A toy brand wants a pocket-sized talking robot for children over three, made under contract and sold as a gift in several body colours. The child presses one button, speaks, and hears the words repeated in a robot voice while the eyes light up; a tap on the forehead plays stored sounds. The robot must also be fun with its voice off. Head, arms and legs can be posed by hand and stay where they are put, and it can balance on one foot. It should feel solid in the hand, not hollow.

It is a middle-priced product: cost matters, but not at the expense of feel. It lives indoors, in pockets and on desks, and gets dropped, pulled and twisted. It meets EN 71-1, ASTM F963 and IEC 62115, so the cells are reached only with a tool and no fastener comes away from their cover. Processes and suppliers are open.

| Item | Target or limit |
|---|---|
| Yearly volume | 200,000 |
| Height, standing straight | at most 125 mm |
| Mass with cells | at most 130 g |
| Supply | 4.5 V from LR44 cells, 11.6 x 5.4 mm |
| Recording | 20 s |
| Life with cells fitted, unused | at least 2 years |
| Legs lift forward | at least 80° |
| Knees bend either way | at least 50° |
| Elbows bend either way | at least 40° |
| Balance | holds a pose on one foot |
| Load carried in a hand | 10 g |
| Press on the button | 20 N without damage |
| Pull on head, arm or leg | 90 N, no part freed |
| Twist on the same | 0.45 N m, no part broken |

# The design

**What balance and rough hands ask for**

Nothing is driven, so friction must hold every pose. The hardest case is the robot held out level by one foot. At 130 g, with the mass centre about 50 mm above the sole and the knee at 18 mm, the knee sees 0.13 x 9.81 x 32 = 41 mN m. The hip, at 31.8 mm, sees 23 mN m. A 10 g load at the fingertips, 38 mm from the shoulder, adds only 4 mN m there. The safety tests are far harsher: 90 N and 0.45 N m.

**Choosing the layout**

| Choice | Taken | Alternative, and why it loses |
|---|---|---|
| Electronics | all in the head | In the chest, the shoulder balls leave 20 mm between them and two cell wells need 23.6 mm. Leads would also cross a neck that turns all round. |
| Three cells | two in one well, one in the next | One stack with its spring and contact is 18.9 mm deep and runs into the board. Three wells abreast need over 40 mm; the head has about 36 mm inside. |
| Hips | balls | With plain swivels the body stays upright. Its middle is then 0.7 mm outside the standing sole, and it falls. |
| Friction at neck, hips, knees | squeezed rubber | Hard sockets alone have little spring: 0.1 mm of wear can free them. It takes under a quarter of a hip pad's 0.45 mm squeeze. |
| Feet | zinc | The same foot in ABS weighs a sixth as much, and the mass centre rises by more than 10 mm, so a smaller push topples the robot. |

Speaker (20 mm), cell wells (11.8 mm) and button (5.8 mm) stand one above another at the back of the head. That makes the head 48 mm high and the robot 112.5 mm.

**A skeleton inside a metal skin**

Two acetal frame halves, parted front from back, hold all five body balls: neck 6.8 mm, shoulders 9.2 mm, hips 7.8 mm. Two zinc shells with 1 mm walls close over them, and ribs in the shells press the frame shut. Each hip cup fills a zinc dome whose mouth is 6.9 mm at its inner edge, so the metal keeps the leg in even if the cup gives.

Nitrile pads, 4 x 4 x 2 mm, press on the neck ball (0.3 mm squeeze) and hip balls (0.45 mm). In each knee a 1.5 mm O-ring, squeezed 0.35 mm, presses the thigh's disc. The knee screw draws its cheek onto the pivot boss, so tightening doesn't set the friction.

| Joint | Needed, mN m | Expected slip, mN m (estimate, to be tested) |
|---|---|---|
| Neck, 34 g head held level | 9 | 40 |
| Hip | 23 | 65 |
| Knee | 41 | 80 |
| Shoulder, 10 g load | 4 | 50 |
| Elbow, 10 g load | 3 | 35 |
| Wrist, 10 g load | 2 | 20 |

**Limbs against the twist**

The thigh's stem is 3.5 x 3.8 mm. With its rounded corners the section modulus is about 6.9 mm³, so 450 N mm about the knee gives 65 MPa; sideways it is about 80 MPa. ABS yields near 40 MPa. Glass-filled nylon stands about 100 MPa when damp.

Neck post and upper arms are of the same nylon. Turned about their free axes, neck and shoulders slip. Forced sideways at its stop, however, the 4 mm neck stem sees 450 / 6.3 = 72 MPa and the 3.2 x 4.4 mm elbow tongue 450 / 7.5 = 60 MPa, both too much for ABS.

Each forearm is two acetal halves with one screw through the elbow. The halves trap a 5.6 mm wrist ball behind a 4.4 mm mouth. Below the elbow axis the cheeks are relieved, so the screw squeezes the wrist as well. Front and back are alike, so one pair of moulds serves both arms.

**Voice, eyes and cells**

Twenty seconds at 8,000 bytes a second is 160 kB, which calls for a separate flash memory. The chip sleeps instead of having a hard switch: 150 mAh / 6 µA = 25,000 h, or 2.9 years.

A 3 mm LED shines through each green lens from a white cup. The button cap sits on the switch's plunger. Behind the switch, a rib carries the press to a post 8.1 mm away: 20 x 8.1 / 10.4 mm³ = 16 MPa in ABS.

The battery door hooks under the crest with a stiff lug. Its screw has a 6 mm waist in a keeper 1.7 mm thick. It floats 4.3 mm, enough to undo 4 mm of thread and stay in the door.

Seven thin leads run inside the head, to a four-way plug for cells and speaker and a three-way plug for microphone and forehead foil. None crosses a joint.

**Pieces, materials and processes**

At 200,000 a year, moulds and dies pay for themselves. Castings and mouldings get 0.6 to 1° of draft on most drawn faces. Only the six castings and the ear caps change colour.

| Pieces | Material | Process |
|---|---|---|
| Chest and back shell, four leg halves | zinc | hot-chamber die casting, sprayed |
| Frame halves, forearm halves | acetal | injection moulding |
| Thighs, upper arms, neck post | PA6-GF30 | injection moulding |
| Hands | PVC | injection moulding |
| Face and rear shell, door, button cap, LED holder | white ABS | injection moulding |
| Ear caps, eye bezels | ABS | injection moulding, sprayed |
| Lenses | green polycarbonate | injection moulding |
| Voice board | FR4 | two-layer board, machine placed |
| Cell contacts, link strip | DC01 steel | stamping, nickel plated |
| Cell springs | spring steel | coiling, nickel plated |
| Touch foil | copper | blanking |
| Friction pads | nitrile rubber | die cutting |

Bought: 15 screws, two O-rings, 20 mm speaker, 6 mm microphone, tactile switch, two LEDs, plugs, sockets and cells.

**Putting it together, and changing cells**

1. Fit bezels, lenses, foil and microphone to the face; then the LED holder, the board with its lamps, switch and sockets, and the button cap. Fit cell contacts and speaker to the rear shell, plug in the leads, lay in the neck post and ear caps, and close the head with four screws from behind.
2. Close each forearm over its upper arm and hand, and each leg over its O-ring and thigh.
3. Lay pads, limbs and head in the rear frame. Snap on the front frame; three hooks hold the skeleton together.
4. Lay the skeleton in the chest shell, add the back shell and drive two screws.
5. Load the cells, hook in the door, swing it 25° shut and drive its screw.

The owner needs only the door screw.

**Check against the brief**

| Target | Verdict |
|---|---|
| 200,000 a year | met: every made piece has a volume process |
| Height 125 mm | met: 112.5 mm |
| Mass 130 g | to be tested: 113 g estimated |
| 4.5 V, LR44 | met: three in series |
| 20 s recording | to be tested with the chosen memory |
| 2 years unused | to be tested: 2.9 years calculated, without self-discharge |
| Legs forward 80° | met: 90° |
| Knees 50° | met: 58° either way |
| Elbows 40° | met: 50° either way |
| One-foot balance | to be tested: a 24° lean puts the mass centre about 6 mm inside the sole's edge |
| 10 g in a hand | to be tested: ample on estimated friction |
| 20 N on the button | to be tested: the rib sees only 16 MPa, but switch, board and posts carry the press too |
| 90 N pull | to be tested on head, arms and legs: only the wrist is estimated, at about 115 N |
| 0.45 N m twist | missed at the wrist; thigh, neck and elbow stay under 100 MPa in plain bending, but notches aren't counted and torsion is to be tested |
| Toy standards | to be tested, with drops and access to the cells |
| Middle price | not costed |
| Solid feel | to be judged on samples: the torso's shells and the lower legs are zinc, but the head is a 1.6 mm ABS shell |
| Forehead tap | open: it works only once the button has woken the robot; the buyer must say whether a tap should wake it too |

The twist at the wrist is the main shortfall. Forced sideways at its stop, the hand's 3.2 mm PVC stem reaches 450 / 3.2 = 140 MPa, more than even glass-filled nylon stands. Before release, the hands must go to that nylon with a thicker stem and a larger wrist ball, and the forearms must grow to keep that ball clear of the elbow. A 3.8 mm stem would see 450 / 5.4 = 84 MPa, and needs a ball of about 6.7 mm to swing as far as now. The stems of thigh, neck, elbow and wrist all end in sharp corners: fillets must be drawn there and the notch stress worked out. The socket's mouth, the forearm's walls round it and the room for the longer arms have still to be worked out; the model doesn't have this change yet. Samples must then pass the twist at neck, elbow, wrist and thigh and the 90 N pull on head, arms and legs, and the arms must still hold their poses once the glass-filled balls have worn their acetal sockets.

The wrist is the next weak spot: a ball 0.1 mm small, with the least friction, cuts its hold to about 95 N, too close to 90 N for an estimate, so the new mouth must be sized for that fit. The cast sole also rises 0.6° either way from its middle for draft, so the robot rocks slightly; the soles must be trimmed flat before spraying.

design.py (build123d, millimetres) builds the pieces and their assembly, and ends with product, the parts list, where each made piece names the folder of its shop programs. Its other words: bodies: what moves as one, the first standing still; joins: how the copies of a body hold; joints: a tree, each at 0 in the pose drawn; flexible: thin and springy; stops: copies that meet at the end of a range; cables: drawn only; order: each copy with the way it comes from, and how far; show: about six seconds of the product at work; yearly: how many are made in a year; spec: the ratings, loads, sizes and flows of such a product; turn: leaves its place by turning; tools: tool points with their payload. Part 1 of 3:

FILE: design.py
"""A posable pocket robot that records speech and repeats it.

Left and right are the robot's own; it faces -y. Sizes of the body count from the floor with the robot standing straight,
sizes of the head from the middle of the ear axis, and sizes of a limb from its joint.
"""
import math
from bisect import bisect
from functools import cache
from itertools import accumulate

from build123d import *


# ---- Skeleton
KNEE_Z, HIP_Z, SHOULDER_Z, NECK_Z, HEAD_Z = 18, 31.8, 52.6, 59.2, 85.3
HIP_X, SHOULDER_X = 9.6, 14.6
THIGH_L = HIP_Z - KNEE_Z
ELBOW_X, ELBOW_DROP = 6.6, 10.3  # from the shoulder ball
WRIST_DROP, PALM_DROP = 5.7, 7.8  # from the elbow; from the wrist ball
KNEE_SWING, ELBOW_SWING = 58, 50  # degrees either way from straight
SHOULDER_DROOP = 5  # of the axis about which an arm goes all round, past the ear

NECK_POSE = (-0.5, 3, 2)  # lean to the left, nod back, turn to the left
HIP_POSE = {"left": (21, 37, 5), "right": (24, 24, 4.5)}  # outward, forward, toe out
KNEE_POSE = {"left": 7, "right": 18}  # bent back
SHOULDER_POSE = {"left": (113, 15, 14), "right": (37, 9, 18)}  # forward, outward, twist
ELBOW_POSE = {"left": 3, "right": 40}  # bent forward
WRIST_POSE = {"left": (-3, -7, 222), "right": (7, -13, -26)}  # forward, outward, roll

# ---- Shared
DRAFT, PIN_DRAFT, LEAD_IN = 1.0, 0.6, 0.3
CLAMP_GAP = 0.25  # between halves that screws draw onto a joint: more than their sizes stray
FIT = 0.2  # play across a pivot, dowel or seat
GATE_FLAT = 0.4  # on the hidden pole of a shoulder ball, where it is gated
SCREW_D, ELBOW_SCREW_D = 2.0, 1.7  # thread-forming pan heads
PILOT_D, SCREW_HOLE_D, HEAD_BORE_D, BOSS_D = 1.6, 2.2, 4.1, 4.4
ZINC_PILOT_D = 1.85  # at the mouth; with its draft it is 0.9 d on the mean

# ---- Head skin: a barrel about the ear axis, with flat sides that lean in toward the chin
HEAD_WALL = 1.6
HEAD_HALF_W, SIDE_LEAN, SIDE_R = 18.8, 5.5, 12
HEAD_REACH = {"top": (27, 1.9), "chin": (21.1, 2.5), "face": (25.4, 2.45), "back": (22, 2.9)}  # from the ear axis, and how full it runs to the sides
HEAD_FULL = {(-1, 1): 2.3, (-1, -1): 2.4, (1, 1): 2.15, (1, -1): 2.2}  # of each quarter of the profile: 2 is an ellipse
CROWN_Y, NOSE_Z, NAPE_Z = -6.2, -1.4, 3
SEAM_Y, SEAM_JOG = -5.5, (16.2, 17.9)  # above the ears the seam steps forward
LIP_L, LIP_DEPTH, LIP_FROM = 0.8, 0.9, (5.6, 12.4)  # a lip along chin and crown
HEAD_SCREWS = [(side * x, y, z) for x, y, z in ((10.6, SEAM_Y, 20.4), (10, 0, -15)) for side in (1, -1)]
HEAD_SCREW_L, HEAD_SCREW_FLOOR, SCREW_TUBE_D = 7, 1.5, 6.3
FACE_BOSS_D, FACE_BOSS_FLOOR, FACE_WEB_T, TUBE_WEB_T = 3.9, 1.2, 1.3, 3.6  # thin, and cored to the wall, so that the face shows no sink marks

# ---- Face, as (x, z) on the left side
BEZEL = [(5.0, 15.3), (6.2, 17.9), (8.8, 18.5), (12.2, 17.2), (15.2, 14.3), (16.9, 10.6), (17.2, 5.8), (16.4, 0.3), (14.7, -3.5), (12.1, -5.3), (8.3, -6.0), (5.4, -5.6), (3.9, -3.9), (3.7, -1), (4.4, 7.4)]
LENS = [(6.3, 14.0), (7.3, 16.1), (9.8, 16.0), (12.7, 14.2), (14.4, 11.3), (14.9, 6.3), (14.3, 0.9), (12.5, -2.4), (9.8, -3.8), (6.9, -3.3), (5.4, -1.8), (5.2, 0.7), (5.8, 7.1)]
BEZEL_APEX, BEZEL_SUNK, BEZEL_PROUD = (6.5, 16, 6), 0.7, 0.3  # the bezel lies on the floor of a rebate whose sides run toward this point
LENS_SUNK, LENS_BACK, LENS_FLANGE, EYE_GAP, GLUE_GAP = 0.2, 2.9, 1.3, 0.1, 0.03  # the flange laps the back of that floor all round
PUPIL, PUPIL_R, PUPIL_BEAD = (8.7, 3.9), 1.95, 0.4
SMILE = [(0, -15.5), (6.7, -15.1), (11.2, -13.8), (14, -12.3), (16, -10), (17.1, -7.4)]
SMILE_DEPTH, SMILE_RUN = 0.35, 2.2
MOUTH_Z, MOUTH_W, MOUTH_H = -15.8, 4.6, 0.9

# ---- Ear cap, as (radius, height above the side of the head)
EAR_R, EAR_SUNK = 14, 3.0
EAR_PROFILE = [(EAR_R - 0.05, 0.7), (11.5, 3.6), (10.8, 3.7), (7.6, 6.1), (7.3, 6.4), (5.3, 6.4), (5.0, 5.9), (2.7, 5.9), (2.3, 6.6), (0, 6.8)]
EAR_SHOULDER = [(13.1, -0.7), (EAR_R, -0.55)]  # lies all round in a rebate of both shells
EAR_HOLLOW = [(0, 4.7), (7.1, 4.7), (11.9, 1.1), (12, -EAR_SUNK)]
EAR_FLUTES, EAR_FLUTE_W, EAR_FLUTE_PITCH, EAR_FLUTE_DEPTH = 4, 0.8, 1.4, 0.35  # in pairs
EAR_TAB_W, EAR_TAB_OUT, EAR_TAB_T = 6, 1.1, 1.1

# ---- Back of the head
CREST = [(-8, 27.2), (0, 27.1), (6, 26.9), (10.5, 26.2), (14.5, 23.9), (18.3, 18.9), (21.3, 12.5), (22.7, 6), (22.8, 4.6)]  # (y, z) of its top
CREST_W, CREST_FOOT_W = 8.2, 12.4
WING = [(0.84, 112, 0.2), (0.84, 95, 0.35), (0.84, 78, 0.8), (0.84, 58, 1.6), (0.85, 38, 1.1), (0.84, 18, 0.7), (0.78, 4, 0.55), (0.62, 0.5, 0.45), (0.3, 1, 0.2)]  # (share of the half width, degrees up from the back, height)
CROWN_RIB = [(0.5, 100, 0.2), (0.49, 85, 0.35), (0.47, 72, 0.35), (0.45, 62, 0.15)]
WING_W, WING_REACH, CROWN_RIB_W = 3.6, 0.9, 2.4
BAND_HALF_W, BAND_Z, BAND_PROUD = 15.2, (9, 16.8), 0.5
GRILLE = [[(6.8, -1.9), (5.2, -2.9), (1.6, -1.9), (-3.4, -2.0), (-7.5, -4.2)],
          [(8.0, -4.7), (4.5, -7.0), (1.0, -6.1), (-4.2, -6.3), (-8.0, -8.6)],
          [(8.0, -8.9), (4.8, -11.5), (1.0, -10.5), (-3.8, -11.0), (-6.3, -12.1)]]
GRILLE_W, VENT, VENT_D, VENT_DIMPLE_Y = 1.1, (11.8, -0.3), 2, 20.3
DOOR_HALF_W, DOOR_Z, DOOR_EAR_R, DOOR_T, DOOR_GAP = 13, (4, 17), 3.4, 1.4, 0.12
DOOR_SCREW_Z, DOOR_SCREW_L, DOOR_SEAT_Y, DOOR_BOSS_Y, DOOR_BOSS_D = 2.7, 10, 20.5, 18.8, 6.2
WAIST_D, WAIST_L, KEEPER_HOLE_D, THREAD_ROOM_D = 1.4, 6, 1.7, 2.8  # the screw is driven through the door once; then its waist floats there, 4.3 for 4 of thread
DOOR_LAND = [(0, 16.2), (4, 15.9), (8, 15), (11, 13.6), (13, 12.1), (14.5, 10.1)]  # (x, y)
LEDGE_DEPTH, LEDGE_W = 2.8, 1.2
LUG_W, LUG_Y, LUG_Z = 7, (14.45, 16.3), (14.9, 18.1)  # a stiff lug holds the door's top under the crest
DOOR_PIVOT, DOOR_SWING, DOOR_RELIEF = (19.2, 17), 25, (4.4, 11.7, 12.4)
BUTTON_Z, BUTTON_D, BUTTON_FACE_Y, BUTTON_SLOPE = 22.5, 5.8, 15.9, 36
BUTTON_GUIDE_Y, BUTTON_GUIDE_D, BUTTON_FOOT_Y, BUTTON_FOOT_W = 9, 8.4, (1.7, 4.8), 4.3
BUTTON_GRIP, SWITCH_TRAVEL = 0.08, 0.25  # the cap is pressed onto the switch's square plunger

# ---- Inside the head
CELL_D, CELL_H = 11.6, 5.4  # LR44, IEC 60086, at its largest; it may be 0.4 lower
WELL_D, WELL_X, WELL_Z, WELL_WALL = 11.8, 6.5, 10.4, 1.3  # for LR44 cells; the draft opens them to 12 and more
CONTACT_T, CONTACT_W, CONTACT_R, CONTACT_BASE, CONTACT_TAB, CONTACT_HOLE_D = 0.25, 4, 0.25, (-3.8, 2.2), 2.2, 1.5
CONTACT_DROP = WELL_WALL + 0.15  # its tab is folded under the well's floor
SPRING_WIRE, SPRING_D, SPRING_COILS, SPRING_FREE, SPRING_FITTED = 0.3, 3.6, 3, 4.8, 2.4  # 1.8 N, and 1 N on the lowest pair of cells
CELL_TOP_Y = 14.2
WELL_FLOOR_Y = {side: CELL_TOP_Y - cells * CELL_H - SPRING_FITTED - CONTACT_T for side, cells in ((1, 2), (-1, 1))}
LINK_L, LINK_W, LINK_T, LINK_TAB_W, LINK_PIN_Z, LINK_PIN_D = 17, 3.4, 0.25, 2.8, 3.6, 1.2
LINK_HOLE_D, LINK_R = LINK_PIN_D + FIT, 0.5
STAKE_D, STAKE_H = 2.1, 0.45
SPEAKER_Z, SPEAKER_Y, SPEAKER_RING = -6.3, 8.6, (18.6, 22.2, 1.8)  # ring: bore, outside, depth of the seat
MIC_Z, MIC_Y, MIC_TUBE_D = -13.6, -13.4, 8.1
FOIL_Z, FOIL_SIZE, FOIL_R, FOIL_T, FOIL_LAND = 20.4, (8, 4.4), 1.2, 0.1, 0.75
BOARD_Y, BOARD_T = -4.5, 0.8
BOARD_OUTLINE = [(14.3, -8), (15.3, 2), (15.3, 15.4), (6, 15.4), (6, 24.6)]  # left half, (x, z)
BOARD_SCREWS, BOARD_SCREW_L, SWITCH_Z = [(0, 13), (0, -4)], 14, 21.1
HOLDER_Y, HOLDER_T, CUP_WALL, CUP_GAP = -11.7, 1.2, 1.0, 0.05
LED_AT, LED_D, LED_PITCH, LED_HOLE_D = (9.8, 3.9), 3, 2.54, 0.9
LEAD_D, SOCKET_Z = 0.55, -5.3
SOCKETS = {"Supply": (-9.6, ("speaker a", "speaker b", "minus", "plus")), "Sensor": (9.6, ("mic plus", "mic ground", "touch"))}  # x, and the leads from the board's middle outward
NECK_SEAT_Z, NECK_PAD_T, NECK_SQUARE, NECK_PLAY = -20.9, 2.0, 4.2, 0.15
CRUSH_D, CRUSH = 0.9, 0.08  # ribs on the post take up that play: they bite this far into the softer shells

# ---- Neck post
NECK_BALL_D, NECK_STEM_D, NECK_COLLAR_D, NECK_COLLAR_T = 6.8, 4.0, 7.4, 1.1

# ---- Torso, as rows of (z, half width, front y, back y, fullness)
TORSO_WALL = 1.0
TORSO = [(26.6, 4.4, -3.6, 3.6, 2.6), (28, 5.7, -5.6, 5.2, 2.8), (32, 7.4, -8.0, 6.8, 3), (36, 9.3, -9.2, 7.4, 3), (38.5, 10.3, -9.6, 7.5, 2.8), (40.4, 10.3, -9.5, 7.5, 2.6),
         (42, 12.3, -11.2, 8.5, 2.5), (44, 14.5, -12.9, 9.4, 2.5), (47, 15.5, -14.2, 10, 2.5), (50, 15.4, -14.7, 10.2, 2.5), (53, 15.2, -14.3, 10.1, 2.5), (56, 14.8, -12.7, 9.8, 2.5),
         (59, 13.9, -10.2, 9.1, 2.45), (60.8, 12.4, -8.6, 8.3, 2.4), (62, 9.6, -7.4, 7.2, 2.3), (63.3, 7.2, -6.3, 6.4, 2.1)]
NECK_HOLE_D = 9.6
PELVIS_FRONT = [(25.9, 3.7, -3.4), (26.6, 4.1, -5.6), (28.5, 4.8, -8.3), (31, 5.3, -9.7), (34.5, 6.1, -10.6), (37.3, 7, -10.9), (38.9, 7.4, -9.2)]  # (z, half width, y)
PELVIS_BACK = [(25.9, 4.2, 5), (26.6, 4.5, 7), (29, 5.2, 8.4), (33, 6.2, 9.2), (37, 7.2, 9.3), (39.2, 7.7, 9.1), (40.4, 7.6, 7.2)]
PANEL, PANEL_R, PANEL_DEPTH = [(2.5, 26.9), (4.0, 36.4)], 0.9, 0.3
PELVIS_BUTTON, PELVIS_BUTTON_PROFILE = (1.8, 34.5), [(1.4, -0.8), (1.15, 0.35), (0.9, 0.35), (0.75, 0.1), (0.45, 0.35), (0, 0.45)]  # (x, z); (radius, height) of a dome in a ring
PELVIS_FLUTE = [(5.3, 37, 0.1), (5.0, 35.8, 0.3), (4.4, 33, 0.25), (3.8, 30.4, 0.05)]  # (x, z, depth)
DOME_X, DOME_Z, DOME_R, DOME_BOTTOM = 10.3, 32.5, 6.2, 28.5
HIP_SLOT = [(4.6, -4.5), (3.45, -2.3), (3.0, -0.4), (2.3, 1.7), (0, 2.6)]  # half of the arch, from the hip ball
HIP_MOUTH_D, HIP_MOUTH_FLARE = 6.9, 27  # at the dome's floor: smaller than the ball, so that the zinc keeps the leg in
COLLAR_D, COLLAR_X = 11.2, 16.6
SURROUND = [(7.2, 11), (7.1, 15), (6.9, 15.35), (6.55, 15.4), (6.4, 15.7)]  # (radius, x) of the stepped rim round a collar
BREASTPLATE, PLATE_SHIFT = [(0, 45.2), (5.5, 45.7), (10, 47.7), (12.6, 51.5), (12.7, 56), (11.6, 59.6), (10, 62), (8, 64.5)], (0, -0.45, 0.22)
CHEST_RIB = [(62.9, 5.8, 0.05), (61.5, 5.9, 0.5), (57, 5.8, 0.85), (53, 5.7, 1.0), (51.5, 5.0, 0.85), (50, 2.6, 0.15)]  # (z, width, height)
RIB_PAD_W, RIB_PAD_Z, RIB_PAD_H = 4, (53, 61.4), 0.3
CHEST_HOLES, PACK_HOLES, TRIM_HOLE_D, TRIM_RING_D = [(4.8, 60.3), (4.8, 53.1)], [(8.1, 56.6), (9.3, 50)], 1.2, 2.4
PACK = [(0.5, 13.2, 59.5, 14.8, 45.2), (11.6, 12.9, 58.9, 14.5, 45.8), (12.6, 12.4, 58.3, 14, 46.4), (13, 11.6, 57.6, 13.2, 47.2)]  # (y, half width and z of the top corners, of the bottom)
PACK_Y, PACK_R, PACK_ARCH, PACK_GROOVES, PACK_GROOVE_L = PACK[-1][0], 2.4, 1.7, (56.4, 54.4, 52.4), 12
SCOOP, SCOOP_Y = [(7.8, 61.85), (10.8, 60.65), (10.8, 64), (7.8, 64)], 3.4  # a notch behind each shoulder, as (x, z)
TORSO_SCREWS = [(50, 11.4, 12), (43.6, 6.2, 7)]  # (z, y of the head's seat, length)
TORSO_BOSS_D, TORSO_BOSS_Y, TORSO_PILOT_Y, TORSO_TUBE_D = 3.8, 4.2, -6, 5.6
TORSO_RIBS, TORSO_RIB_T = [(6.8, 54.9, 1.3), (-6.8, 54.9, 1.3), (0, 31.4, 3.4)], 0.9  # (x, z, half length): they bear on the frame

# ---- Inner frame
FRAME_T, FRAME_CHAMFER, CUP_T = 2.8, 0.8, 1.1
FRAME_OUTLINE = [(4, 60), (4.6, 57.6), (12, 57), (12, 48.2), (7, 44), (7, 39.6), (8.6, 38.2), (8.6, 29)]
FRAME_PEG, FRAME_PEG_D, FRAME_PEG_L = (7, 54.4), 2, 1.6
HOOKS, HOOK_W, HOOK_T, HOOK_BARB, HOOK_ROOT_Y = [(5.8, 49.4), (-5.8, 49.4), (0, 33.5)], 2.4, 1, 0.5, 1.8  # they keep the skeleton together until its shells are on
HIP_CUP_R, HIP_CUP_PLAY, NECK_CUP_RISE = 5.8, 0.15, 2.0  # a hip cup fills its zinc dome, which backs it
HIP_CUP_SLOT = [(3.65, -2.6), (2.85, -0.9), (2.2, 1.0), (0, 2.45)]
FRICTION_W, FRICTION_T = 4, 2  # square rubber pads press on the balls of hips and neck, whatever wears or creeps
HIP_PRESS, NECK_PRESS = (130, 0.45), (270, 0.3)  # degrees up from outward at which the pad lies, and its squeeze

# ---- Arm
SHOULDER_BALL_D, SHOULDER_CORE_D = 9.2, 4.0
PAD = [(-5.5, 1.7, -2.0, 2.0, 2.6), (-4.6, 2.5, -3.2, 3.2, 2.6), (-2.5, 2.9, -4.3, 4.3, 2.6), (0, 3.0, -4.7, 4.7, 2.6), (2.4, 2.8, -4.1, 4.1, 2.6), (4.0, 2.0, -2.7, 2.7, 2.4), (4.6, 1.0, -1.3, 1.3, 2.2)]
PAD_PLATES = [(0.3, 4.6, 4.0, 4.6), (0.3, 2.4, 4.5, 2.6)]  # (z, width, reach outward and up, fullness)
PAD_HOLES = [(0.3, -1.0, 2.2, -2.6), (-0.2, 2.5, 1.5, -1.2)]  # (x, z, diameter, y of the floor)
TONGUE_T, TONGUE_W, EYE_D, ELBOW_PIN_D = 3.2, 4.4, 5.6, 3.3
FOREARM = [(-7.7, 3.4, -3.6, 3.6, 2.5), (-7.2, 3.7, -4.0, 4.0, 2.6), (-4.5, 4.1, -4.4, 4.4, 2.7), (-1, 4.25, -4.6, 4.6, 2.7), (2, 4.1, -4.4, 4.4, 2.7), (5, 3.7, -3.9, 3.9, 2.7)]
FOREARM_TOP_R, OVAL_Z, OVAL_SIZE = 4.7, -3, (3.4, 4.4)
ELBOW_SCREW_L, ELBOW_SEAT_X, ELBOW_BORE_D = 5, -2.8, 3.7
ELBOW_LAND_Z = 0.6  # the cheeks bear only above this, so that the screw squeezes the wrist too
ARM_DOWELS, ARM_DOWEL_D = [(3.1, -3.0), (-3.1, -3.0)], 1.2
WRIST_BALL_D, WRIST_STEM_D, WRIST_MOUTH = 5.6, 3.2, 52  # mouth: half angle of the socket's opening
WRIST_FLAT = 0.6  # on top of the ball, so that its gate clears the elbow's eye
PALM_R, PALM_DOME = 5.5, 4.2
PALM_DISH = [(5.4, -0.9), (4.6, -1.8), (3.6, -1.5), (2.2, -0.9), (0.8, -0.7)]  # (radius, y)
PALM_PIT, HAND_PLATES, HAND_RIBS = (0.6, -0.2), [(4.8, 6.4, 0.35), (2.8, 3.8, 0.8)], (-3.9, -3.0, 3.0, 3.9)  # plates: width, length, height
HAND_HEEL = [(-6.4, 2.4, -0.4, 3.2, 2.2), (-5.0, 3.5, -1.3, 3.8, 2.2), (-3.7, 3.4, -2.4, 3.5, 2.2), (-3.0, 2.8, -2.2, 2.8, 2.2), (-2.5, 1.5, -1.4, 1.5, 2)]
FINGERS, FINGER_L, FINGER_D, FINGER_CURL = [(1.2, -1), (-2.7, 2)], 9.6, 2.9, 11  # (x, degrees of spread)
THUMB, THUMB_CURL = [(4.4, 1.5), (7.9, -0.3), (9.1, -7)], 28  # root, knuckle and tip as (x, z) from the palm's middle

# ---- Leg
HIP_BALL_D, STEM_W, STEM_D = 7.8, 3.5, 3.8
HIP_CORE = (1.3, -1.9, 2.3)  # width, bottom and top of a slot so narrow that the ball keeps its girth
KNEE_DISC_D, KNEE_DISC_T, KNEE_PIN_D = 10, 4.4, 4.4
KNEE_PROFILE = [(0, 6.4), (2.2, 6.2), (3.0, 5.7), (4.5, 3.9), (4.6, 3.4), (5.1, 3.1), (5.2, 2.75), (5.7, 2.6), (5.9, 2.4)]  # (x, radius)
KNEE_RIVETS, KNEE_RIVET_R, KNEE_RIVET_D = (-28, 32, 148, 208), 4.8, 1.7  # degrees up from the front
KNEE_HOLLOW = [(2.25, 2.0), (2.35, 3.7), (3.2, 3.7), (3.9, 3.2), (4.0, 2.0)]  # (radius, x): the inner cheek bears on the rim of the disc
RING_BORE, RING_CORD, RING_SQUEEZE, KNEE_PLAY = 5, 1.5, 0.35, 0.1  # an O-ring in the outer cheek presses the disc; the screw seats on the pivot
RING_FLOOR_X = KNEE_DISC_T / 2 + RING_CORD - RING_SQUEEZE
RING_GROOVE = [(2.25, 2.0), (2.3, RING_FLOOR_X), (4.2, RING_FLOOR_X), (4.25, 2.0)]
KNEE_SCREW_L, KNEE_SEAT_X = 8, -4.3
SOLE = [(0, -15.9), (3, -15.6), (5.9, -13.8), (7.7, -9.3), (8.5, -2), (8.9, 5.5), (8.2, 9.8), (5.6, 11.6), (0, 12)]  # half outline
WELT = [(0, 0.25), (0.3, 0), (1.9, 0), (2.4, 0.35), (2.7, 1.6)]  # (z, inset)
FOOT = {0: [(-14.8, 1.5), (-14.6, 4.3), (-13.4, 6.4), (-7.2, 9.9), (-2.3, 12.2), (4, 13.7), (8.6, 11.6), (10.7, 6.5), (11.1, 1.5)],  # side profiles (y, z) by x
        3.0: [(-14.4, 1.5), (-14.2, 4.2), (-13.0, 6.3), (-7.0, 9.6), (-2.2, 11.9), (4, 13.5), (8.4, 11.4), (10.5, 6.4), (10.9, 1.5)],
        3.8: [(-14.0, 1.5), (-13.8, 4.1), (-12.6, 5.9), (-6.4, 8.6), (-1.6, 11.2), (4, 13.3), (8, 11), (9.9, 6.3), (10.4, 1.5)],
        5.2: [(-12.9, 1.5), (-12.7, 4), (-11.4, 5.8), (-5.6, 8.3), (-1, 11), (4, 12.9), (7.8, 10.7), (9.7, 6.2), (10.2, 1.5)],
        6.0: [(-11.5, 1.5), (-11.3, 3.9), (-10, 5.5), (-4.3, 7.3), (0.2, 10), (4.1, 11.9), (7.3, 10), (9.2, 6), (9.7, 1.5)],
        7.0: [(-8.0, 1.5), (-7.8, 3.7), (-6.6, 5.3), (-2.9, 6.9), (0.8, 9.6), (4.2, 11.3), (7, 9.6), (8.8, 5.8), (9.1, 1.5)],
        7.7: [(-2.5, 1.5), (-2.3, 3), (-1.6, 4.6), (-0.3, 6.6), (1.6, 9), (4.2, 10.3), (6.6, 8.8), (7.9, 5.6), (8.1, 1.5)]}
FOOT_ROOM = {-1: [(-13.9, 1.0), (-13.6, 4.1), (-12.6, 5.9), (-7.0, 9.4), (-2.1, 11.2), (4, 12.4), (8.0, 11), (9.8, 6.4), (10.3, 1.0)],  # a wall of 1 mm and more
             3.3: [(-13.0, 1.1), (-12.7, 3.8), (-11.7, 5.3), (-5.9, 7.8), (-1, 10.4), (4, 12.1), (7.3, 10.3), (9.0, 6.1), (9.4, 1.1)],
             4.8: [(-11.7, 1.15), (-11.4, 3.6), (-10.1, 5.2), (-4.5, 7.0), (0.2, 9.7), (4.1, 11.5), (7.0, 9.7), (8.6, 5.9), (9.1, 1.15)],
             5.8: [(-8.7, 1.2), (-8.4, 3.3), (-6.9, 4.9), (-2.8, 6.5), (1.1, 9.1), (4.1, 10.7), (6.6, 9.1), (8.1, 5.7), (8.6, 1.2)],
             6.4: [(-4.9, 1.25), (-4.6, 3), (-3.9, 4.1), (-1.6, 6.2), (1.5, 8.8), (4.2, 10.3), (6.4, 8.8), (7.9, 5.5), (8.4, 1.25)]}
ANKLE, ANKLE_PROFILE = (4, 6.5), [(6.8, 3.7), (8.2, 3.2), (8.5, 2.9), (8.5, 2.5), (8.2, 2.3), (8.2, 2.1), (8.5, 1.9)]  # (y, z); (x, radius)
ANKLE_HOLLOW = (7.2, 4.6)  # x of its floor, and diameter
HEEL, HEEL_R = (8.2, 6.2), 3.8
KNEE_BLEND, KNEE_BLEND_AT = [(-1.1, 4.3, -5.3, 5.3, 3), (-0.4, 3.9, -4.4, 4.4, 3), (0.2, 3.7, -4.0, 4.0, 3), (0.9, 3.6, -4.0, 4.0, 3)], (1.1, 12.7, 12)  # rows as the torso's; (y, z) and tilt
FOOT_SCREW, FOOT_SCREW_L, FOOT_SEAT_X = (-2.6, 4.7), 7, -1.6
DOWELS, DOWEL_D, DOWEL_BOSS_D = [(-12.2, 2.4), (8.6, 2.4)], 1.5, 3.1

# ---- Bought units
SPEAKER_D, SPEAKER_H, SPEAKER_RIM, SPEAKER_TRAY, SPEAKER_FLOOR, SPEAKER_CUP = 20, 4, 1.6, 2, 14.6, 10
MIC_D, MIC_H, MIC_PITCH, MIC_CLOTH, MIC_PORT, MIC_PAD = 6, 2.7, 2.2, 4.4, 0.8, 1.3
SWITCH_W, SWITCH_H, SWITCH_BODY_H, SWITCH_BUTTON_D, SWITCH_SQUARE, SWITCH_LEGS = 6, 7.3, 3.5, 3.5, 2.4, (9, 4.5)
PLUG_PITCH, SOCKET_T, SOCKET_H, SOCKET_DEPTH, PLUG_T, PLUG_GRIP, MATED_H = 1, 2.9, 4.25, 3, 1.9, 0.06, 6.3  # JST SH, top entry, with its friction lock

SIDES = {"left": 1, "right": -1}
FAR = 60  # beyond any piece


# ---------------------------------------------------------------- curves and lofts

def tan(degrees):
    return math.tan(math.radians(degrees))


def way(degrees):
    return math.cos(math.radians(degrees)), math.sin(math.radians(degrees))


def steps(first, last, count):
    return [first + (last - first) * k / (count - 1) for k in range(count)]


def both(half):
    """A symmetric run of points from its half; a point on the middle stands once."""
    other = [(-p[0], *p[1:]) for p in half[::-1] if p[0]]
    return other + half if half[0][0] == 0 else half + other


def eased(rows, at):
    """The row at this value of the first column, on curves that pass through the rows without overshoot."""
    rates = [[(v - u) / (b[0] - a[0]) for u, v in zip(a, b)] for a, b in zip(rows, rows[1:])]
    slopes = [rates[0], *([2 * p * q / (p + q) if p * q > 0 else 0 for p, q in zip(a, b)] for a, b in zip(rates, rates[1:])), rates[-1]]
    k = min(max(bisect([r[0] for r in rows], at) - 1, 0), len(rows) - 2)
    h = rows[k + 1][0] - rows[k][0]
    t = (at - rows[k][0]) / h
    return [(1 + 2 * t) * (1 - t) ** 2 * a + t * (1 - t) ** 2 * h * p + t * t * (3 - 2 * t) * b + t * t * (t - 1) * h * q for a, b, p, q in zip(rows[k], rows[k + 1], slopes[k], slopes[k + 1])]


def evenly(rows, count, columns=None):
    """So many rows at even steps along the outline: a loft through uneven sections bulges."""
    run = [0, *accumulate(math.dist(a[:columns], b[:columns]) for a, b in zip(rows, rows[1:]))]
    return [eased([(s, *row) for s, row in zip(run, rows)], s)[1:] for s in steps(0, run[-1], count)]


def full(degrees, fullness):
    """A point of the unit oval: fullness 2 is a circle, 4 nearly a square."""
    c, s = way(degrees)
    r = (abs(c) ** fullness + abs(s) ** fullness) ** (-1 / fullness)
    return r * c, r * s


def hoop(points):
    return Wire([Edge.make_spline([Vector(p) for p in points], periodic=True, parameters=list(range(len(points) + 1)))])


def arch(points):
    """A smooth curve through the points, closed by a straight line."""
    return Wire([Edge.make_spline([Vector(p) for p in points], parameters=list(range(len(points)))), Edge.make_line(points[-1], points[0])])


def smooth(points, grow=0.0, count=36):
    """Even points on the smooth closed outline through (u, v) points, moved outward by grow."""
    line = Edge.make_spline([Vector(*p) for p in points], periodic=True)
    turn = math.copysign(1, sum(a[0] * b[1] - a[1] * b[0] for a, b in zip(points, points[1:] + points[:1])))
    spots = [line.position_at(k / count) + line.tangent_at(k / count).cross(Vector(0, 0, turn * grow)) for k in range(count)]
    return [(p.X, p.Y) for p in spots]


def cornered(points, radius=0.0):
    """A flat face through the points, its corners rounded."""
    face = Face(Wire.make_polygon(points))
    return face.fillet_2d(radius, face.vertices()) if radius else face


def box(x, y, z):
    return Solid.make_box(abs(x[1] - x[0]), abs(y[1] - y[0]), abs(z[1] - z[0]), Plane((min(x), min(y), min(z))))


def prism(outline, y0, y1, draft=DRAFT, radius=0.0):
    """An outline of (x, z) points, true size at y0 and narrowing by its draft toward y1."""
    face = cornered([(x, y0, z) for x, z in outline], radius)
    if face.normal_at().Y * (y1 - y0) < 0:
        face = cornered([(x, y0, z) for x, z in outline[::-1]], radius)
    return Solid.extrude_taper(face, (0, y1 - y0, 0), draft) if draft else Solid.extrude(face, (0, y1 - y0, 0))


def oblong(half_width, z0, z1, x=0.0):
    return [(x - half_width, z0), (x + half_width, z0), (x + half_width, z1), (x - half_width, z1)]


def slab(outline, x0, x1, draft=0.0):
    """An outline of (y, z) points, true size at x0 and narrowing by its draft toward x1."""
    return prism([(-y, z) for y, z in outline], x0, x1, draft).rotate(Axis.Z, -90)


def pin(start, end, d, draft=0.0):
    """A round pin, d across at its start and widening by its draft."""
    run = Vector(end) - Vector(start)
    plane = Plane(start, z_dir=run)
    plane = Plane(start, x_dir=plane.x_dir * 0.8 + plane.y_dir * 0.6, z_dir=run)
    return Solid.make_cone(d / 2, d / 2 + run.length * tan(draft), run.length, plane) if draft else Solid.make_cylinder(d / 2, run.length, plane)


def pin_y(at, y0, y1, d, draft=0.0):
    return pin((at[0], y0, at[1]), (at[0], y1, at[1]), d, draft)


def pin_x(at, x0, x1, d, draft=0.0):
    return pin((x0, *at), (x1, *at), d, draft)


def spigot(start, end, d, draft=DRAFT):
    """A locating pin, d across at its root, with a lead-in at its tip."""
    run = Vector(end) - Vector(start)
    tip = d / 2 - run.length * tan(draft)
    return turned([(0, 0), (d / 2, 0), (tip, run.length - LEAD_IN), (tip - LEAD_IN, run.length), (0, run.length)], Plane(start, z_dir=run))


def ball(centre, d, poles=(0, 0, 1)):
    return Solid.make_sphere(d / 2, Plane(centre, z_dir=poles))


def turned(profile, plane=Plane.XY):
    """A solid of revolution about the plane's z axis, from (radius, height) points."""
    return Solid.revolve(Face(Wire.make_polygon([plane.from_local_coords((0.8 * r, 0.6 * r, h)) for r, h in profile])), 360, Axis(plane.origin, plane.z_dir))


def stack(rows, wall=0.0, x=0.0, count=24):
    """A smooth body along z through rows of (z, half width, front y, back y, fullness); with a wall, the room inside it."""
    if wall:
        reach = [(wall * s, wall * c) for c, s in map(way, range(-90, 91, 10))]
        rows = [(z, *(sign * min(sign * eased(rows, z + dz)[i] - dr for dz, dr in reach) for i, sign in ((1, 1), (2, -1), (3, 1))), eased(rows, z)[4])
                for z in steps(rows[0][0] + wall, rows[-1][0] - wall, 2 * count)]
    return Solid.make_loft([hoop([(x + a * c, abs(s) * (back if s > 0 else front), z) for c, s in (full(t, n) for t in range(30, 390, 15))])
                            for z, a, front, back, n in evenly(rows, count, 3)])


def seat(surface, u, v, inside):
    """The plane that touches a surface at (u, v); its z axis points away from the inside."""
    point = surface(u, v)
    normal = (surface(u + 0.01, v) - surface(u - 0.01, v)).cross(surface(u, v + 0.01) - surface(u, v - 0.01)).normalized()
    return Plane(point, z_dir=normal * math.copysign(1, normal.dot(point - Vector(inside))))


def ridge(seats, profiles, outline=arch):
    """A rib or a groove's cutter along a row of seats; each profile is (across, height) points."""
    wires = []
    for k, (here, profile) in enumerate(zip(seats, profiles)):
        along = seats[min(k + 1, len(seats) - 1)].origin - seats[max(k - 1, 0)].origin
        across = along.cross(here.z_dir).normalized()
        wires.append(outline([here.origin + across * a + here.z_dir * h for a, h in profile]))
    return Solid.make_loft(wires)


def bead(width, height, root=0.9):
    """The profile of a rounded rib."""
    return [(side * a * width, h) for side, half in ((-1, ((0.62, -root), (0.46, height * 0.45), (0.28, height * 0.92))), (1, ((0, height), (0.28, height * 0.92), (0.46, height * 0.45), (0.62, -root)))) for a, h in half]


def mirrored(solids):
    return [*solids, *(s.mirror(Plane.YZ) for s in solids)]


# ---------------------------------------------------------------- skin of the head

def head_profile(share, proud):
    """How far the head reaches at this share of its half width, and how much of its middle's shape is left there."""
    reach = {k: SIDE_R + (r + proud - SIDE_R) * (1 - abs(share) ** n) ** (1 / n) for k, (r, n) in HEAD_REACH.items()}
    return reach, math.sqrt(1 - share ** 2), CROWN_Y * (1 - share ** 8)


def head_point(share, degrees, proud=0.0):
    """The point of the skin at a share of the half width, so many degrees up from the back."""
    reach, middle, crown = head_profile(share, proud)
    back, up = (1 if v >= 0 else -1 for v in way(degrees))
    c, s = full(degrees, 2 + (HEAD_FULL[back, up] - 2) * middle)
    y0, z0 = crown * (up > 0), (NAPE_Z if back > 0 else NOSE_Z) * middle
    y = y0 + ((reach["back"] if back > 0 else -reach["face"]) - y0) * abs(c)
    z = z0 + ((reach["top"] if up > 0 else -reach["chin"]) - z0) * abs(s)
    return Vector(share * (HEAD_HALF_W + proud + z * tan(SIDE_LEAN)), y, z)


def face_point(x, z, proud=0.0):
    """The point of the face that lies before (x, z)."""
    reach, middle, crown = head_profile(x / (HEAD_HALF_W + proud + z * tan(SIDE_LEAN)), proud)
    z0 = NOSE_Z * middle
    up = 1 if z > z0 else -1
    n, y0 = 2 + (HEAD_FULL[-1, up] - 2) * middle, crown * (up > 0)
    rise = (z - z0) / ((reach["top"] if up > 0 else -reach["chin"]) - z0)
    return Vector(x, y0 - (reach["face"] + y0) * (1 - rise ** n) ** (1 / n), z)


@cache
def head_skin(proud=0.0):
    """The head as one solid, grown or shrunk by proud. Its ends, which the ears replace, stand out a little."""
    shares = [way(t)[1] for t in steps(-90, 90, 25)]
    return Solid.make_loft([hoop([head_point(u, t, proud) + Vector(0.4 * int(u * 1.001), 0, 0) for t in range(-50, 310, 10)]) for u in shares])


@cache
def beside_seam(side):
    """All that lies before (-1) or behind (1) the seam of the head."""
    return slab([(0, -FAR), (0, SEAM_JOG[0]), (SEAM_Y, SEAM_JOG[1]), (SEAM_Y, FAR), (side * FAR, FAR), (side * FAR, -FAR)], -FAR, FAR)


def lip_bands(play=0.0):
    chin = box((LIP_FROM[0] - play, LIP_FROM[1] + play), (-0.5, LIP_L + play), (-FAR, -16.5))
    return [*mirrored([chin]), box((-LIP_FROM[1] - play, LIP_FROM[1] + play), (SEAM_Y - 0.5, SEAM_Y + LIP_L + play), (19, FAR))]


def ear_plane(side):
    c, s = way(SIDE_LEAN)
    return Plane((side * HEAD_HALF_W, 0, 0), x_dir=(0, side, 0), z_dir=(side * c, 0, -s))


def ear_seats(play=FIT / 2, out=8):
    """The rebates for the ear caps, each followed by the pockets for its tabs."""
    (r, low), (_, high) = EAR_SHOULDER
    rebate = turned([(0, -EAR_SUNK - play), (r + play, -EAR_SUNK - play), (r + play, low + play / 6), (EAR_R + play, high + play / 6), (EAR_R + play, out), (0, out)])
    keys = pin((0, 0, -EAR_SUNK - play), (0, 0, 0), 2 * (EAR_R + play)) & box((-EAR_TAB_W / 2 - play, EAR_TAB_W / 2 + play), (-FAR, FAR), (-FAR, FAR))
    tabs = prism(oblong(EAR_R + EAR_TAB_OUT + 2 * play, -EAR_SUNK - play, EAR_TAB_T - EAR_SUNK + play), -EAR_TAB_W / 2 - play, EAR_TAB_W / 2 + play, 0).rotate(Axis.Z, 90)
    return [ear_plane(side) * cutter for side in (1, -1) for cutter in (rebate + keys, tabs)]


def neck_pad(side):
    return prism(oblong(4.8, -FAR / 2, NECK_SEAT_Z + NECK_PAD_T + 0.12), side * 12, 0, PIN_DRAFT)


def neck_seat(play=NECK_PLAY):
    """The square hole that keys the neck post, and the flat under the head."""
    half = (NECK_SQUARE + play) / 2
    return [box((-half, half), (-half, half), (NECK_SEAT_Z - 1, NECK_SEAT_Z + NECK_PAD_T + 1)), box((-10, 10), (-10, 10), (NECK_SEAT_Z - 3, NECK_SEAT_Z))]


def web(at, toward, length, width, y0, y1):
    """A rib along y, from (x, z) so far toward a direction."""
    c, s = way(math.degrees(math.atan2(toward[1], toward[0])))
    return prism([(at[0] + a * c - b * s, at[1] + a * s + b * c) for a, b in oblong(length / 2, -width / 2, width / 2, length / 2)], y0, y1, PIN_DRAFT)


def screw_webs(side, width):
    """Webs that tie the four screw bosses of a shell to its wall."""
    return [web((x, z), (0.8 * x, z), 8, width, side * 20, y) for x, y, z in HEAD_SCREWS]


def eye_cone(outline, proud=0.0):
    """The cone from deep in the head through an outline on the face."""
    apex, rim = Vector(BEZEL_APEX), [face_point(x, z, proud) for x, z in outline]
    return Solid.make_loft([hoop([apex + (p - apex) * ((y - apex.Y) / (p.Y - apex.Y)) for p in rim]) for y in (-29, -8)], True)


def flange_outline():
    return smooth(LENS, LENS_FLANGE)


def lens_prism(grow=0.0, shift=0.0, y=(-28, -12), widen=0.45):
    """The outline of the left lens, drawn along y and widening toward the second y."""
    return Solid.make_loft([hoop([(x + shift, at, z) for x, z in smooth(LENS, grow + more)]) for at, more in zip(y, (-widen * 0.4, widen * 0.6))], True)


def foil_seat():
    here = seat(lambda x, z: face_point(x, z, -HEAD_WALL), 0, FOIL_Z, (0, 0, 0))
    return Plane(here.origin - here.z_dir * FOIL_LAND, x_dir=(1, 0, 0), z_dir=-here.z_dir)


def mouth(grow=0.0):
    return prism(oblong(MOUTH_W / 2 + grow, MOUTH_Z - MOUTH_H / 2 - grow, MOUTH_Z + MOUTH_H / 2 + grow), -22, MIC_Y - 1.6 + grow, PIN_DRAFT)


@cache
def helmet():
    """The head with the relief of its back: band, crest, wings and crown ribs."""
    band = head_skin(BAND_PROUD) & prism(oblong(BAND_HALF_W + 0.6, BAND_Z[0] - 1, BAND_Z[1] + 0.4), 8, 26, 4, 1.6)
    tops = evenly(CREST, 16)
    seats = [Plane((0, y, z), z_dir=(0, a[1] - b[1], b[0] - a[0])) for (y, z), a, b in zip(tops, tops[:1] + tops, tops[1:] + tops[-1:])]
    half = [(CREST_FOOT_W / 2, -3.8), (CREST_W / 2 + 0.35, -0.45), (CREST_W / 2 - 0.15, 0)]
    crest = ridge(seats, [both(half)] * len(seats), Wire.make_polygon)
    ribs = []
    for path, width, count in ((WING, WING_W, 20), (CROWN_RIB, CROWN_RIB_W, 8)):
        rows = evenly([(50 * share, degrees, height) for share, degrees, height in path], count, 2)
        ribs.append(ridge([seat(lambda u, t: head_point(u / 50, t), u, t, (0, 0, 0)) for u, t, _ in rows], [bead(width, height) for *_, height in rows]))
    ribs[0] &= prism(both([(WING_REACH * (HEAD_HALF_W + z * tan(SIDE_LEAN)), z) for z in (-8, 30)]), -12, 26, PIN_DRAFT)
    with BuildPart() as whole:
        add(head_skin())
        for relief in (band, crest, *mirrored(ribs)):
            add(relief)
    return whole.part

def door_prism(grow=0.0):
    """The outline of the battery door, with the ear for its screw."""
    plate = prism(oblong(DOOR_HALF_W + grow + 0.1, DOOR_Z[0] - grow - 0.05, DOOR_Z[1] + grow + 0.1), 26, 8, PIN_DRAFT, 0.7 + max(grow, 0))
    return plate.fuse(pin_y((0, DOOR_SCREW_Z), 8, 26, 2 * (DOOR_EAR_R + grow - 0.13), PIN_DRAFT))


def wells(grow=0.0, floor=0.0):
    return [pin_y((side * WELL_X, WELL_Z), y - floor, 26, WELL_D + 2 * grow, DRAFT) for side, y in WELL_FLOOR_Y.items()]


def head_counterbores(grow=0.0):
    return [pin_y((x, z), y + HEAD_SCREW_FLOOR - grow, 22, HEAD_BORE_D - 0.15 + 2 * grow, PIN_DRAFT) for x, y, z in HEAD_SCREWS]


def link_notch(grow=0.0):
    """Room between the wells for the link strip as it swings."""
    return prism(oblong(2.5 + grow, WELL_Z - LINK_W / 2 - 1.9 - grow, WELL_Z + LINK_PIN_Z + 1.6 + grow), 22, CELL_TOP_Y - 1 - grow, PIN_DRAFT)


def door_relief(grow=0.0):
    """Room for the door's top edge as it swings; the lug rests on the step in the middle."""
    x, y, z = DOOR_RELIEF
    return [prism(oblong(x + 1, z - grow, 20), 22, LUG_Y[0] - grow), *mirrored([prism(oblong(6, z - grow, 20, x + 6 - grow), 22, y - grow)])]


def door_bore(grow=0.0):
    """The seat for the door's boss, room for the screw's thread when it is undone, and its pilot."""
    at, mouth = (0, DOOR_SCREW_Z), DOOR_SEAT_Y - WAIST_L
    return [pin_y(at, DOOR_BOSS_Y - grow, 26, DOOR_BOSS_D + 0.3 + 2 * grow, DRAFT), pin_y(at, mouth - grow, DOOR_BOSS_Y + 1, THREAD_ROOM_D + 2 * grow, DRAFT),
            pin_y(at, mouth + 1, DOOR_SEAT_Y - DOOR_SCREW_L - 0.6 - grow, PILOT_D + 0.06 + 2 * grow, -PIN_DRAFT)]


def lug_pocket(grow=0.0):
    return prism(oblong(LUG_W / 2 + FIT + grow, DOOR_Z[1] - 0.1 - grow, LUG_Z[1] + FIT + grow), LUG_Y[1] + 0.05 + grow, 3, -PIN_DRAFT)


def button_bore():
    """The bore for the button's cap, and its lead-in."""
    lead_in = pin_y((0, BUTTON_Z), BUTTON_GUIDE_Y + 0.6, BUTTON_GUIDE_Y - 0.1, BUTTON_D + 0.3, 30) & head_skin(-HEAD_WALL)
    return [pin_y((0, BUTTON_Z), 22, -9, BUTTON_D + 0.15, PIN_DRAFT), lead_in]


def grille_slots():
    slots = []
    for line in GRILLE:
        ends = [(x, z + rise) for rise, run in ((GRILLE_W / 2 + 0.1, line), (-GRILLE_W / 2 - 0.1, line[::-1])) for x, z in run]
        slots.append(prism(ends, 24, 13.2, PIN_DRAFT, 0.35))
    return slots


# ---------------------------------------------------------------- skin of the body

def chest_point(x, z):
    """The point of the breastplate that lies before (x, z)."""
    _, a, front, _, n = eased(TORSO, z - PLATE_SHIFT[2])
    return Vector(x, front * (1 - abs(x / a) ** n) ** (1 / n) + PLATE_SHIFT[1], z)


def chest_seat(x, z):
    return seat(chest_point, x, z, (0, 0, z))


def pelvis_plate(rows):
    """The raised plate, with round edges, on the front or back of the pelvis."""
    side, wires = math.copysign(1, rows[0][2]), []
    for z, a, y in evenly(rows, 14):
        p = [Vector(x, v, z) for x, v in both([(a + 0.5, -side), (a + 0.1, y - side * 1.9), (a - 1.8, y)])]
        wires.append(Wire([Edge.make_line(p[0], p[1]), Edge.make_tangent_arc(p[2], (1, 0, 0), p[1]), Edge.make_line(p[2], p[3]),
                           Edge.make_tangent_arc(p[3], (-1, 0, 0), p[4]), Edge.make_line(p[4], p[5]), Edge.make_line(p[5], p[0])]))
    return Solid.make_loft(wires)


def breastplate(wall=0.0):
    """The raised plate on the chest; with a wall, the room behind it."""
    edge = evenly(both(BREASTPLATE), 25)
    outline = [arch([(x * (k - wall / 8), y, SHOULDER_Z + (z - SHOULDER_Z) * (k - wall / 4)) for x, z in edge]) for y, k in ((-17, 0.98), (1 - 4 * wall, 1.03))]
    return Pos(PLATE_SHIFT) * (stack(TORSO, wall) if wall else stack(TORSO, count=32)) & Solid.make_loft(outline, True)


def pelvis_hollow(rows, wall):
    """The room behind such a plate."""
    low, high = rows[0][0] + 2, rows[-1][0] - 1.6
    inner = [(z, a - wall, y - math.copysign(wall + PANEL_DEPTH * (y < 0) + 0.15, y)) for z, a, y in (eased(rows, z) for z in steps(low - 0.3, high + 0.3, 8))]
    return pelvis_plate(inner) & wedge(low, high)


def backpack(wall=0.0):
    wires = []
    for y, a, top, b, bottom in PACK:
        y, a, top, b, bottom = y - wall, a - wall, top - wall, b - wall, bottom + wall
        sides = Wire.make_polygon([(-a, y, top), (-b, y, bottom), (b, y, bottom), (a, y, top)], close=False)
        face = Face(Wire([*sides.edges(), Edge.make_three_point_arc((a, y, top), (0, y, top + PACK_ARCH), (-a, y, top))]))
        wires.append(face.fillet_2d(PACK_R - wall / 2, face.vertices()).outer_wire())
    return Solid.make_loft(wires, True)


def wedge(z0, z1):
    """What lies between a floor and a roof that close in by their draft before and behind the seam."""
    rise = FAR * tan(DRAFT)
    return slab([(0, z0), (FAR, z0 + rise), (FAR, z1 - rise), (0, z1), (-FAR, z1 - rise), (-FAR, z0 + rise)], -FAR, FAR)


def hip_dome(wall=0.0):
    """The left dome: a ball on a barrel that narrows toward the pelvis."""
    r, (c, s) = DOME_R - wall, way(98)
    with BuildPart() as dome:
        with BuildSketch(Plane((0, 0, DOME_Z), x_dir=(1, 0, 0), z_dir=(0, -0.6, 0.8))):
            with BuildLine():
                Polyline((DOME_X + r * c, r * s), (3, r * s - (DOME_X + r * c - 3) * tan(8)), (3, 0), (DOME_X + r, 0))
                RadiusArc((DOME_X + r * c, r * s), (DOME_X + r, 0), r)
            make_face()
        revolve(axis=Axis((0, 0, DOME_Z), (1, 0, 0)))
        add(wedge(DOME_BOTTOM + wall, FAR), mode=Mode.INTERSECT)
    return dome.part.solid()


def hip_arch(half, y, grow=0.0):
    """The slot for the left thigh, from below to the front."""
    return Solid.make_loft([arch([(HIP_X + x * k, at, HIP_Z + z * k + grow) for x, z in both(half)]) for at, k in ((0.5, 0.99 + grow / 3), (y, 1.04 + grow / 3))], True)


def hip_mouth(grow=0.0):
    """The cone under the left hip ball, through cup and dome."""
    throat = DOME_BOTTOM + TORSO_WALL
    return turned([(0, -2.2), (HIP_MOUTH_D / 2 + 2.2 * tan(HIP_MOUTH_FLARE) + grow, -2.2), (HIP_MOUTH_D / 2 - tan(HIP_MOUTH_FLARE) + grow, 1), (0, 1)], Plane((HIP_X + 0.05, 0, throat)))


@cache
def torso_room(side, wall=TORSO_WALL):
    with BuildPart() as room:
        add(stack(TORSO, wall) & wedge(TORSO[0][0] + wall + 0.02, TORSO[-1][0] - wall - 0.02))
        for more in (*mirrored([hip_dome(wall)]), *((breastplate(wall), pelvis_hollow(PELVIS_FRONT, wall)) if side < 0 else (Pos(0, -0.3, 0) * backpack(wall), pelvis_hollow(PELVIS_BACK, wall)))):
            add(more)
    return room.part


@cache
def torso_skin():
    """Chest, waist and pelvis with the hip domes and the shoulder surrounds."""
    surround = turned([(0, SURROUND[0][1]), *SURROUND, (0, SURROUND[-1][1])], Plane((0, 0, SHOULDER_Z), z_dir=(1, 0, 0)))
    with BuildPart() as whole:
        add(stack(TORSO, count=32))
        for more in mirrored([hip_dome(), surround]):
            add(more)
    return whole.part


def torso_openings(grow=0.0):
    """Where neck, shoulder collars and thighs pass through the seam of the torso."""
    collar = pin_x((0, SHOULDER_Z), 10 - grow, 30, COLLAR_D + CLAMP_GAP + 2 * grow)
    return [pin((0, 0, NECK_Z), (0, 0, 80), NECK_HOLE_D + 2 * grow), *mirrored([collar, hip_mouth(grow)])]


def torso_half(side):
    """The side of the seam that one shell takes, with draft at neck and crotch."""
    return wedge(PELVIS_FRONT[0][0] + 0.02, TORSO[-1][0] - 0.02) & box((-30, 30), (side * CLAMP_GAP / 2, side * 30), (0, 2 * FAR))


def trim_hole(here, side):
    """A small hole in a sunk ring."""
    at = (here.origin.X, here.origin.Z)
    dimple = turned([(0, -0.05), (TRIM_RING_D * 0.36, -0.05), (TRIM_RING_D / 2, -0.3), (TRIM_RING_D / 2 + 0.9, 0.4), (0, 0.4)], here)
    return [dimple, pin_y(at, here.origin.Y - side * 3.4, here.origin.Y + side * 2, TRIM_HOLE_D, PIN_DRAFT)]


def foot_loft(outline, ruled=False):
    """The foot's side profiles as a loft across the foot."""
    rows = [(at, *(v for p in points for v in p)) for at, points in outline.items()]
    return Solid.make_loft([arch([(row[0], *row[k:k + 2]) for k in range(1, len(row), 2)]) for row in (rows if ruled else evenly(rows, 32, 2))], ruled)


def swept_room(r, half_width, swing, x0, x1, z=0.0):
    """The room of a hinge's eye and of its stem, which swings so far either way from straight up; its flanks are the stops."""
    c, s = way(swing)
    flank = [(half_width * c, -half_width * s), (half_width * c + 12 * s, 12 * c - half_width * s), (8, 14)]
    return [pin_x((0, z), x0, x1, 2 * r, -PIN_DRAFT), slab([(y, z + h) for y, h in both(flank)], x0, x1)]


# ---------------------------------------------------------------- pieces of the head

def make_face_shell():
    mic, bosses = (0, MIC_Z), [*HEAD_SCREWS, *((x, HOLDER_Y, z) for x, z in BOARD_SCREWS)]
    with BuildPart() as room:  # the hollow, less what stands in it
        add(head_skin(-HEAD_WALL))
        add([pin_y((x, z), y, -26, FACE_BOSS_D, PIN_DRAFT) for x, y, z in bosses], mode=Mode.SUBTRACT)
        add(screw_webs(-1, FACE_WEB_T), mode=Mode.SUBTRACT)
        add(pin_y(mic, MIC_Y + MIC_H - 0.3, -26, MIC_TUBE_D, PIN_DRAFT) - pin_y((0, MIC_Z - 0.2), -10, -27, MIC_D - 0.6, -PIN_DRAFT), mode=Mode.SUBTRACT)
        add([foil_seat() * box((-9, 9), (-9, 9), (-3, 0)), neck_pad(-1)], mode=Mode.SUBTRACT)
    line = evenly(both(SMILE), 21)
    depths = [SMILE_DEPTH * min(1, 0.4 + min(k, len(line) - 1 - k) / 4) for k in range(len(line))]
    smile = ridge([seat(face_point, x, z, (0, 0, 0)) for x, z in line], [[(-d - 0.4, 0.4), (0, -d), (SMILE_RUN, 0.05), (SMILE_RUN, 0.6)] for d in depths], Wire.make_polygon)
    with BuildPart() as shell:
        add(head_skin() & beside_seam(-1))
        add([head_skin(-LIP_DEPTH) & band for band in lip_bands()])
        add(room.part, mode=Mode.SUBTRACT)
        add(smile, mode=Mode.SUBTRACT)
        add(mirrored([eye_cone(smooth(BEZEL)) - head_skin(-BEZEL_SUNK)]), mode=Mode.SUBTRACT)
        add(mirrored([lens_prism(EYE_GAP)]), mode=Mode.SUBTRACT)
        add(ear_seats() + neck_seat(), mode=Mode.SUBTRACT)
        add([mouth(), pin_y(mic, MIC_Y, -5, MIC_D + FIT, PIN_DRAFT)], mode=Mode.SUBTRACT)
        add([pin_y((x, z), y + 1, -26, PILOT_D + 0.12, -PIN_DRAFT) & head_skin(-FACE_BOSS_FLOOR) for x, y, z in bosses], mode=Mode.SUBTRACT)
    return shell.part


def make_rear_shell():
    screw, speaker = (0, DOOR_SCREW_Z), (0, SPEAKER_Z)
    bore, ring, sunk = SPEAKER_RING
    tabs = [prism(oblong((CONTACT_W + FIT) / 2, WELL_Z + CONTACT_BASE[0] - CONTACT_R - CONTACT_T - FIT, WELL_Z + CONTACT_BASE[0], side * WELL_X), y + 0.5, y - 2, 0) for side, y in WELL_FLOOR_Y.items()]
    with BuildPart() as room:  # the hollow, less what stands in it
        add(head_skin(-HEAD_WALL))
        add(door_prism(LEDGE_W) - (head_skin(-LEDGE_DEPTH) - door_relief(LEDGE_W)), mode=Mode.SUBTRACT)
        add([pin_y((x, z), y, 26, SCREW_TUBE_D, DRAFT) for x, y, z in HEAD_SCREWS], mode=Mode.SUBTRACT)
        add(screw_webs(1, TUBE_WEB_T), mode=Mode.SUBTRACT)
        add([*wells(WELL_WALL, WELL_WALL), link_notch(LEDGE_W), web(screw, (0, 1), 4, 5, 22, CELL_TOP_Y - 2)], mode=Mode.SUBTRACT)
        add([web((x, z), (side * WELL_X - x, WELL_Z - z), 6, TUBE_WEB_T, 20, y - WELL_WALL) for (side, y), (x, _, z) in zip(WELL_FLOOR_Y.items(), HEAD_SCREWS)], mode=Mode.SUBTRACT)
        add(pin_y((0, BUTTON_Z), BUTTON_GUIDE_Y, 22, BUTTON_GUIDE_D, DRAFT), mode=Mode.SUBTRACT)
        add([pin_y(screw, SPEAKER_Y + 0.3, 26, BOSS_D + 0.4, DRAFT), pin_y(screw, DOOR_BOSS_Y - 1.2, 26, DOOR_BOSS_D + 2.4, DRAFT)], mode=Mode.SUBTRACT)
        add(pin_y(speaker, SPEAKER_Y - sunk, 26, ring, DRAFT) - pin_y(speaker, 0, 27, bore + 0.7, -DRAFT), mode=Mode.SUBTRACT)
        add(neck_pad(1), mode=Mode.SUBTRACT)
    with BuildPart() as shell:
        add(helmet() & (beside_seam(1) + box((-WELL_D / 2, WELL_X + WELL_D / 2 + 2), (-2, 1), (0, SEAM_JOG[1] + 1))))  # the deep well stands out of the seam
        add(room.part, mode=Mode.SUBTRACT)
        add([(head_skin(0.12 - LIP_DEPTH) & band) - head_skin(-HEAD_WALL - 0.15) for band in lip_bands(FIT)], mode=Mode.SUBTRACT)
        add(door_prism(DOOR_GAP) - (head_skin(-DOOR_T) - door_relief()), mode=Mode.SUBTRACT)
        add([*wells(), link_notch(), *door_bore(), lug_pocket(), *tabs], mode=Mode.SUBTRACT)
        add(head_counterbores() + [pin_y((x, z), y - 1, y + 3, SCREW_HOLE_D) for x, y, z in HEAD_SCREWS], mode=Mode.SUBTRACT)
        add(grille_slots() + [pin_y(VENT, 24, 15, VENT_D + 0.1, -PIN_DRAFT), pin_y(VENT, VENT_DIMPLE_Y, VENT_DIMPLE_Y + 1.4, VENT_D - 0.2, 40)], mode=Mode.SUBTRACT)
        add(button_bore(), mode=Mode.SUBTRACT)
        add(pin_y(speaker, SPEAKER_Y, SPEAKER_Y - sunk - 1, SPEAKER_D + FIT, DRAFT), mode=Mode.SUBTRACT)
        add(ear_seats() + neck_seat(), mode=Mode.SUBTRACT)
    return shell.part
